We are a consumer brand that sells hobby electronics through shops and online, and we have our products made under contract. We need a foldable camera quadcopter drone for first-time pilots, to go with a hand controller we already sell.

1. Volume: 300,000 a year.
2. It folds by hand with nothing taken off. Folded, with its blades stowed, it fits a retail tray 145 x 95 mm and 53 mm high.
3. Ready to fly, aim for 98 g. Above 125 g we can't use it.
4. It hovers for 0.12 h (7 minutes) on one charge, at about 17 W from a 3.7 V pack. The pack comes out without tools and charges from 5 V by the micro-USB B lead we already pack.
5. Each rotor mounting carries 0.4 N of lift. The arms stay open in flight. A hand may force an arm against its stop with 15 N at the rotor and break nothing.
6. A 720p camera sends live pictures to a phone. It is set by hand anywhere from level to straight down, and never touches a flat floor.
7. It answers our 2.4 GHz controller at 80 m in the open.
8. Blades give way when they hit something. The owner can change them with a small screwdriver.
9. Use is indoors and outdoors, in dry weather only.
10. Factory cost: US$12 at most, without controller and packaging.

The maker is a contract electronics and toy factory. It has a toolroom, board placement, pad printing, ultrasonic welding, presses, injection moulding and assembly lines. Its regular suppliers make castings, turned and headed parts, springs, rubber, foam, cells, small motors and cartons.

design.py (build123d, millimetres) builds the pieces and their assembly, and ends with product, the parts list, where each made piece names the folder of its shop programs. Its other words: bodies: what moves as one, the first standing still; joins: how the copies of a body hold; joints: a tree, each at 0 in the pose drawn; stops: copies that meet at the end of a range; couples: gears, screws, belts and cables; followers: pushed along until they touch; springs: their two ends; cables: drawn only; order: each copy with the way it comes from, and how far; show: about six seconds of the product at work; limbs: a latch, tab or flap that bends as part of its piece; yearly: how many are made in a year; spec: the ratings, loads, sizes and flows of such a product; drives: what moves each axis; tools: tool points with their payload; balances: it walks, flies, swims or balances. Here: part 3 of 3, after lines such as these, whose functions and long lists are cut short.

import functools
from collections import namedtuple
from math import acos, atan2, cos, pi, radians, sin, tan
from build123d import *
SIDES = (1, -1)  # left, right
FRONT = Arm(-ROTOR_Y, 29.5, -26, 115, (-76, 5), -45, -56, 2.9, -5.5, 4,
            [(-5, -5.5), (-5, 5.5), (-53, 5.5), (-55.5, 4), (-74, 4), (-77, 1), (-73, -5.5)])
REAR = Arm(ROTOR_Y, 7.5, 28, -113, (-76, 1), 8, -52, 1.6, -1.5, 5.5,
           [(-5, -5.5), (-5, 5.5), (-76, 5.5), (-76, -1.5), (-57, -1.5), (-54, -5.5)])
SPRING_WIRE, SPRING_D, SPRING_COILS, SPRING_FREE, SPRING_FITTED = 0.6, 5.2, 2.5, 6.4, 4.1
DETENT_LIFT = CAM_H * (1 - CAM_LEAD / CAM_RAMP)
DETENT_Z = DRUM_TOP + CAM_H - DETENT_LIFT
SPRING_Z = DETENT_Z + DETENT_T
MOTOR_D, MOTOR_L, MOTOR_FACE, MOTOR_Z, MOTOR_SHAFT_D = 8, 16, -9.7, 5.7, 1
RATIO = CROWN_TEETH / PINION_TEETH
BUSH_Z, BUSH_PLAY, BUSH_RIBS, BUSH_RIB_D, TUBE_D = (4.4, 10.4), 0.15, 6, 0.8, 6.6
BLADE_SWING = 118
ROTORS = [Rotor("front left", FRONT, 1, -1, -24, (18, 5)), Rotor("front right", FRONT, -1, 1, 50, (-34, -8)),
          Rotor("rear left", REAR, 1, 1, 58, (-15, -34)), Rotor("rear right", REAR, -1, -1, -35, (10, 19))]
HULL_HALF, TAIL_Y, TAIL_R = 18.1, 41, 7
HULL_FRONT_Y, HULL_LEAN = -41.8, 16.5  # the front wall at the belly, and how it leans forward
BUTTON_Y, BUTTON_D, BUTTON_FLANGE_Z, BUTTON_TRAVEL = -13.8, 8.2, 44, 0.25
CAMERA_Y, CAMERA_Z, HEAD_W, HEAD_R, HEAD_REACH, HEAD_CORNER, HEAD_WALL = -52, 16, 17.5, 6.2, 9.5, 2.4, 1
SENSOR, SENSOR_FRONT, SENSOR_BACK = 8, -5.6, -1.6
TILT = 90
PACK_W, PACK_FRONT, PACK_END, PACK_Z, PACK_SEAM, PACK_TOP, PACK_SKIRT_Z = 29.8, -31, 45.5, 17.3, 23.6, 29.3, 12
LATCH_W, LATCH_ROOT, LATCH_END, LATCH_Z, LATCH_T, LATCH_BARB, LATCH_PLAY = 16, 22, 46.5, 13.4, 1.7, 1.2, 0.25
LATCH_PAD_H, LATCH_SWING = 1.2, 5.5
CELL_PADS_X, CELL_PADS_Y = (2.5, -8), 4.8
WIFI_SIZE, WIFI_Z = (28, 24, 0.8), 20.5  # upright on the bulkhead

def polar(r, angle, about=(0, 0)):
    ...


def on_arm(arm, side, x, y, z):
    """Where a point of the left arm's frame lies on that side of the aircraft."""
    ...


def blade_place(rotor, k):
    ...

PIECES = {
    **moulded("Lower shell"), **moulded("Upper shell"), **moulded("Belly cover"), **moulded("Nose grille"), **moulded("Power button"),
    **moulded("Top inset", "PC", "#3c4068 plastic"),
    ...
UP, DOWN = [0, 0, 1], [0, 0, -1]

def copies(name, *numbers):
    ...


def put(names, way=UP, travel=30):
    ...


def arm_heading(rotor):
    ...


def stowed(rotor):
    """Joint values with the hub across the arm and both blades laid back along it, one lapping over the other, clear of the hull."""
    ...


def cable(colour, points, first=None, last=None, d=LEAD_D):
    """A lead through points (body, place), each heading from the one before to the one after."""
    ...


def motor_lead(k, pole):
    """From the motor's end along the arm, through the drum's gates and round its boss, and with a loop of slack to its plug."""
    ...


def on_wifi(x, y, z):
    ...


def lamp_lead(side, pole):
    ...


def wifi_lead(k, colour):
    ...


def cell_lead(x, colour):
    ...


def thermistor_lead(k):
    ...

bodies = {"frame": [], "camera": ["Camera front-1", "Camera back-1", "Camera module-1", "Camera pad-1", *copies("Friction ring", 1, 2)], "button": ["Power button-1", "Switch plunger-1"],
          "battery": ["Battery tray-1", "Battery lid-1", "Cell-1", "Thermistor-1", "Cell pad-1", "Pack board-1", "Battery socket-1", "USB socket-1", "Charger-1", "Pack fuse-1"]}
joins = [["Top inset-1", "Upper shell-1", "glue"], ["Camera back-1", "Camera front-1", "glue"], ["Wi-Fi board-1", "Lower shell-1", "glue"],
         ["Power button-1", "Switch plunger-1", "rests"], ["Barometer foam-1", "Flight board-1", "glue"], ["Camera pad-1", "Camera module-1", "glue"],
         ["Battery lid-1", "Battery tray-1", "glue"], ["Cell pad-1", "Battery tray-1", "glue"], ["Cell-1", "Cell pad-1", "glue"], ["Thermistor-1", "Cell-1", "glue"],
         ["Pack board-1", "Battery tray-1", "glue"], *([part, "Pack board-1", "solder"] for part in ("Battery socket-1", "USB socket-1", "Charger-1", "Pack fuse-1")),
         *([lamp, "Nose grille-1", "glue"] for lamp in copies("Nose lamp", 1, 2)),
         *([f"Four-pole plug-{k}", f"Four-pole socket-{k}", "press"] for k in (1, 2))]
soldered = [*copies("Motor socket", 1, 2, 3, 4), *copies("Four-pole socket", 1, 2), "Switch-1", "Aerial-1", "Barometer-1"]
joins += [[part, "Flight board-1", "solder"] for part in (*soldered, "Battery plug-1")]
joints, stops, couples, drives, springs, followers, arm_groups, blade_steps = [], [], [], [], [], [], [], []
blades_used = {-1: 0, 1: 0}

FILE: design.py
for k, rotor in enumerate(ROTORS):
    n, name, arm, side = k + 1, rotor.name, rotor.arm, rotor.side
    arm_copy, cover = f"{name.capitalize()} arm-1", f"{name.split()[0].capitalize()} arm cover-{k % 2 + 1}"
    motor, motor_shaft, pinion, gear, shaft, hub, cap = (f"{piece}-{n}" for piece in ("Motor", "Motor shaft", "Pinion", "Crown gear", "Rotor shaft", "Rotor hub", "Hub cap"))
    ring, spring = f"Detent ring-{n}", f"Detent spring-{n}"
    bushes, cover_screws, cap_screws = copies("Bush", 2 * n - 1, 2 * n), copies("Small screw", 3 * n - 2, 3 * n - 1, 3 * n), copies("Small screw", 11 + 2 * n, 12 + 2 * n)
    cover_screws += copies("Small screw", 24 + n) if arm is FRONT else []
    blades = copies("Clockwise blade" if rotor.spin < 0 else "Anticlockwise blade", blades_used[rotor.spin] + 1, blades_used[rotor.spin] + 2)
    blades_used[rotor.spin] += 2
    post = "Lower shell-1" if arm is FRONT else "Belly cover-1"
    outward = [*polar(1, arm_heading(rotor)), 0]

    bodies |= {f"{name} arm": [arm_copy, cover, motor, *bushes, *cover_screws], f"{name} armature": [motor_shaft, pinion], f"{name} hub": [shaft, gear, hub, cap, *cap_screws],
               f"{name} detent": [ring]}
    # A spot of silicone on its end stop also keeps the motor's can from turning
    joins += [[motor, arm_copy, "press"], [gear, shaft, "press"], [hub, shaft, "press"], [f"Motor plug-{n}", f"Motor socket-{n}", "press"],
              *([bush, arm_copy, "press"] for bush in bushes)]
    first = stowed(rotor) | (stowed(ROTORS[k + 2]) | {f"{ROTORS[k + 2].name} fold": -REAR.fold} if arm is FRONT else {})
    joints += [{"name": f"{name} fold", "type": "hinge", "on": "frame", "moves": f"{name} arm", "at": on_arm(arm, side, *arm.hinge, arm.neck_z + 1), "axis": UP if side * arm.fold > 0 else DOWN,
                "range": [0, abs(arm.fold)], "after": first, "holds_by": [ring, arm_copy], "lifted": True},
               {"name": f"{name} detent", "type": "slide", "on": "frame", "moves": f"{name} detent", "at": on_arm(arm, side, *arm.hinge, DETENT_Z), "axis": UP, "range": [0, DETENT_LIFT]},
               {"name": f"{name} rotor", "type": "hinge", "on": f"{name} arm", "moves": f"{name} hub", "at": on_arm(arm, side, 0, 0, BUSH_Z[1]), "axis": [0, 0, rotor.spin]},
               {"name": f"{name} motor", "type": "hinge", "on": f"{name} arm", "moves": f"{name} armature", "at": on_arm(arm, side, MOTOR_FACE, 0, MOTOR_Z), "axis": outward}]
    for b, blade in enumerate(blades):
        bodies[f"{name} blade {b + 1}"] = [blade]
        joints.append({"name": f"{name} blade {b + 1}", "type": "hinge", "on": f"{name} hub", "moves": f"{name} blade {b + 1}", "at": list(blade_place(rotor, b).position), "axis": UP,
                       "range": [-BLADE_SWING - rotor.blades[b], BLADE_SWING - rotor.blades[b]]})
    stops += [{"joint": f"{name} fold", "at": 0, "between": [arm_copy, post]},
              {"joint": f"{name} fold", "at": abs(arm.fold), "between": [cover if arm is FRONT else arm_copy, post]}]
    couples.append({"follows": f"{name} motor", "drive": f"{name} rotor", "ratio": -RATIO * rotor.spin, "between": [pinion, gear]})
    drives.append({"joint": f"{name} rotor", "by": [motor, motor_shaft], "rated": 0.0035, "peak": 0.008, "speed": 43000})
    followers.append({"joint": f"{name} detent", "between": [ring, arm_copy], "toward": -1})
    springs.append({"copy": spring, "from": [f"{name} detent", on_arm(arm, side, *arm.hinge, SPRING_Z)], "to": ["frame", on_arm(arm, side, *arm.hinge, SPRING_Z + SPRING_FITTED)]})

    # The hub goes on while the pod is still open: the shaft's end stands on an anvil, and a 0.1 feeler on the upper bush sets the end float.
    arm_groups += [{"group": f"{name} shaft", "steps": [{"put": [gear]}, put(shaft, UP, 8)]},
                   {"group": f"{name} arm", "steps": [{"put": [arm_copy]}, put(bushes[0], DOWN, 10), put(bushes[1], UP, 6), put([motor, motor_shaft, pinion], DOWN, 14), put(f"@{name} shaft", DOWN, 24),
                                                      put(hub, UP, 12), put(cover, DOWN, 8), put(cover_screws, DOWN, 10)]}]
    blade_steps += [put(blades, UP, 8), put(cap, UP, 8), put(cap_screws, UP, 8)]

joints += [{"name": "camera tilt", "type": "hinge", "on": "frame", "moves": "camera", "at": [0, CAMERA_Y, CAMERA_Z], "axis": [1, 0, 0], "range": [0, TILT], "holds_by": ["Friction ring-1", "Camera cheek-1"]},
           {"name": "power button", "type": "slide", "on": "frame", "moves": "button", "at": [0, BUTTON_Y, BUTTON_FLANGE_Z], "axis": DOWN, "range": [0, BUTTON_TRAVEL], "holds_by": ["Switch plunger-1", "Switch-1"]},
           {"name": "battery slide", "type": "slide", "on": "frame", "moves": "battery", "at": [0, TAIL_Y, PACK_SEAM], "axis": [0, 1, 0], "range": [0, 75], "comes_out": True,
            "after": {"battery latch": LATCH_SWING}, "holds_by": ["battery latch", "Belly cover-1"]}]
stops += [*({"joint": "camera tilt", "at": end, "between": ["Camera front-1", "Camera cheek-1"]} for end in (0, TILT)),
          *({"joint": "power button", "at": end, "between": ["Switch plunger-1", "Switch-1"]} for end in (0, BUTTON_TRAVEL)),
          {"joint": "battery slide", "at": 0, "between": ["Battery tray-1", "Belly cover-1"]}]
limbs = [{"name": "battery latch", "of": "Battery tray-1", "box": [[-LATCH_W / 2 - 0.4, LATCH_ROOT, LATCH_Z - 2], [LATCH_W / 2 + 0.4, LATCH_END + 0.2, LATCH_Z + LATCH_T + 0.3]],
          "at": [0, LATCH_ROOT, LATCH_Z + LATCH_T / 2], "axis": [1, 0, 0], "range": [0, LATCH_SWING]}]

order = [*arm_groups,
         {"group": "flight board", "steps": [{"put": ["Flight board-1"]}, put([*soldered, "Switch plunger-1"], UP, 10), put("Battery plug-1", DOWN, 10), put("Barometer foam-1", UP, 10)]},
         {"group": "grille", "steps": [{"put": ["Nose grille-1"]}, put(copies("Nose lamp", 1, 2), [0, 1, 0], 10)]},
         {"group": "camera", "steps": [{"put": ["Camera front-1"]}, put("Camera module-1", [0, 1, 0], 12), put("Camera pad-1", [0, 1, 0], 8), put("Camera back-1", [0, 1, 0], 8),
                                       *(put(f"{piece}-{n}", [side, 0, 0], 10) for piece in ("Friction ring", "Camera cheek") for n, side in enumerate(SIDES, 1))]},
         {"group": "canopy", "steps": [{"put": ["Upper shell-1"]}, put("Top inset-1", DOWN, 20)]},
         {"group": "pack board", "steps": [{"put": ["Pack board-1"]}, put(["Battery socket-1", "USB socket-1", "Charger-1", "Pack fuse-1"], UP, 8)]},
         {"group": "battery", "steps": [{"put": ["Battery tray-1"]}, put("@pack board", UP, 10), put("Cell pad-1", UP, 8), put("Cell-1", UP, 10), put("Thermistor-1", UP, 8), put("Battery lid-1", UP, 10)]},
         {"put": ["Lower shell-1"]}, put("@flight board", UP, 25), put(copies("Small screw", 21, 22, 23, 24), UP, 12),
         # The shell lies on its back, so that all that goes in stays by its weight until the belly closes it. The camera's flat cable is latched to the Wi-Fi board beforehand.
         put("@camera", [0, sin(radians(HULL_LEAN)), -cos(radians(HULL_LEAN))], 20), {"put": ["Wi-Fi board-1"], "path": [[0, -0.4, 0], [0, 0, -25]]},
         put(copies("Detent spring", 3, 4), DOWN, 15), put(copies("Detent ring", 3, 4), DOWN, 15), *(put(f"@{r.name} arm", DOWN, 25) for r in ROTORS[2:]),
         put("Belly cover-1", DOWN, 20), put(copies("Long screw", 5, 6, 7, 8), DOWN, 25),
         # The shell stands upright. The nest holds the canopy down while its screws are driven, those at the tail through the belly's holes.
         put("@grille", UP, 15), *(put(f"@{r.name} arm", UP, 45) for r in ROTORS[:2]), put(copies("Detent ring", 1, 2), UP, 10), put(copies("Detent spring", 1, 2), UP, 10),
         put([*copies("Motor plug", 1, 2, 3, 4), *copies("Four-pole plug", 1, 2)], UP, 12), put("Power button-1", UP, 10), put("@canopy", UP, 25),
         put([*copies("Long screw", 1, 2, 3, 4), *copies("Short screw", 1, 2)], DOWN, 35), *blade_steps, put("@battery", [0, 1, 0], 80)]

# Charging: 5 V, 270 mA, by the pack's micro-USB socket and charger, which watches the cell through the thermistor's two leads.
# Logic: 3.0 V, 200 mA, from the flight board's regulator, for controller, inertial sensor, barometer and radio, all on that board.
# Motors: 3 A each at the peak (0.64 mN m an ampere, through 5 to 1 at 85 %), from VBAT and the low-side switches Q1 to Q4, by two leads to each of J2 to J5.
#   The controller reads a shunt under each switch, narrows the pulses at 3 A, and stops all four when one stays there for 0.3 s: a blocked rotor.
# Wi-Fi board: VBAT 0.2 A, switched by Q5, with serial data, by four leads to J6; the camera module hangs on its flat cable.
# Nose lamps: 10 mA each, switched by Q6, by two leads each to J7.
# Stop: the button SW1 or the radio makes the controller open Q1 to Q4; pulling the pack breaks the supply.
cables = [*(motor_lead(k, pole) for k in range(len(ROTORS)) for pole in SIDES), *(lamp_lead(side, pole) for side in SIDES for pole in SIDES),
          *(wifi_lead(k, colour) for k, colour in enumerate(("red", "black", "yellow", "white"))),
          cell_lead(CELL_PADS_X[0], "red"), cell_lead(CELL_PADS_X[1], "black"), *(thermistor_lead(k) for k in (0, 1)),
          cable("#c07820", [("camera", (0, CAMERA_Y + SENSOR_BACK, CAMERA_Z - 1.5)), ("camera", (0, CAMERA_Y + HEAD_R - 1, CAMERA_Z - 1.2)),
                            *(("frame", (0, y, z)) for y, z in ((-43.6, 18), (-43.8, 24), (-42.6, 26.5), (-41.4, 24), (-41, 17))), ("frame", on_wifi(0, 5.5 - WIFI_SIZE[1] / 2, 0.7))], last=DOWN, d=0.3)]

thrown_out = {f"{r.name} blade {b + 1}": -r.blades[b] for r in ROTORS for b in (0, 1)}
spun = lambda turns: {f"{r.name} rotor": 360 * turns for r in ROTORS}
parked = {joint: value + 360 * 5 * joint.endswith("rotor") for r in ROTORS for joint, value in stowed(r).items()}

product = {
    "name": "Folding camera quadcopter",
    "yearly": 300000,
    "pieces": PIECES,
    "bodies": bodies,
    "joins": joins,
    "joints": joints,
    "stops": stops,
    "couples": couples,
    "limbs": limbs,
    "followers": followers,
    "springs": springs,
    "drives": drives,
    "tools": [{"on": "Camera module-1", "at": [0, CAMERA_Y - HEAD_REACH, CAMERA_Z], "payload_kg": 0}],
    "balances": True,
    "cables": cables,
    "order": order,
    "show": [{"move": {"power button": BUTTON_TRAVEL}, "seconds": 0.2}, {"move": {"power button": 0}, "seconds": 0.2}, {"light": True, "seconds": 0.2},
             {"move": spun(1) | thrown_out, "seconds": 0.8}, {"move": spun(3) | {"camera tilt": TILT}, "seconds": 1, "steady": True}, {"move": spun(5) | {"camera tilt": 0}, "seconds": 1, "steady": True},
             {"move": parked, "seconds": 0.9},
             {"move": {f"{r.name} fold": -REAR.fold for r in ROTORS[2:]}, "seconds": 1}, {"move": {f"{r.name} fold": FRONT.fold for r in ROTORS[:2]}, "seconds": 1}],
    "spec": {"grams": 98, "size": [None, None, 53], "volts": 3.7, "watts": 17, "run_hours": 0.12,
             "loads": [*({"on": hub, "newtons": 0.4, "way": UP} for hub in copies("Rotor hub", 1, 2, 3, 4)), *({"joint": f"{r.name} fold", "newtons": 15} for r in ROTORS)]},
}
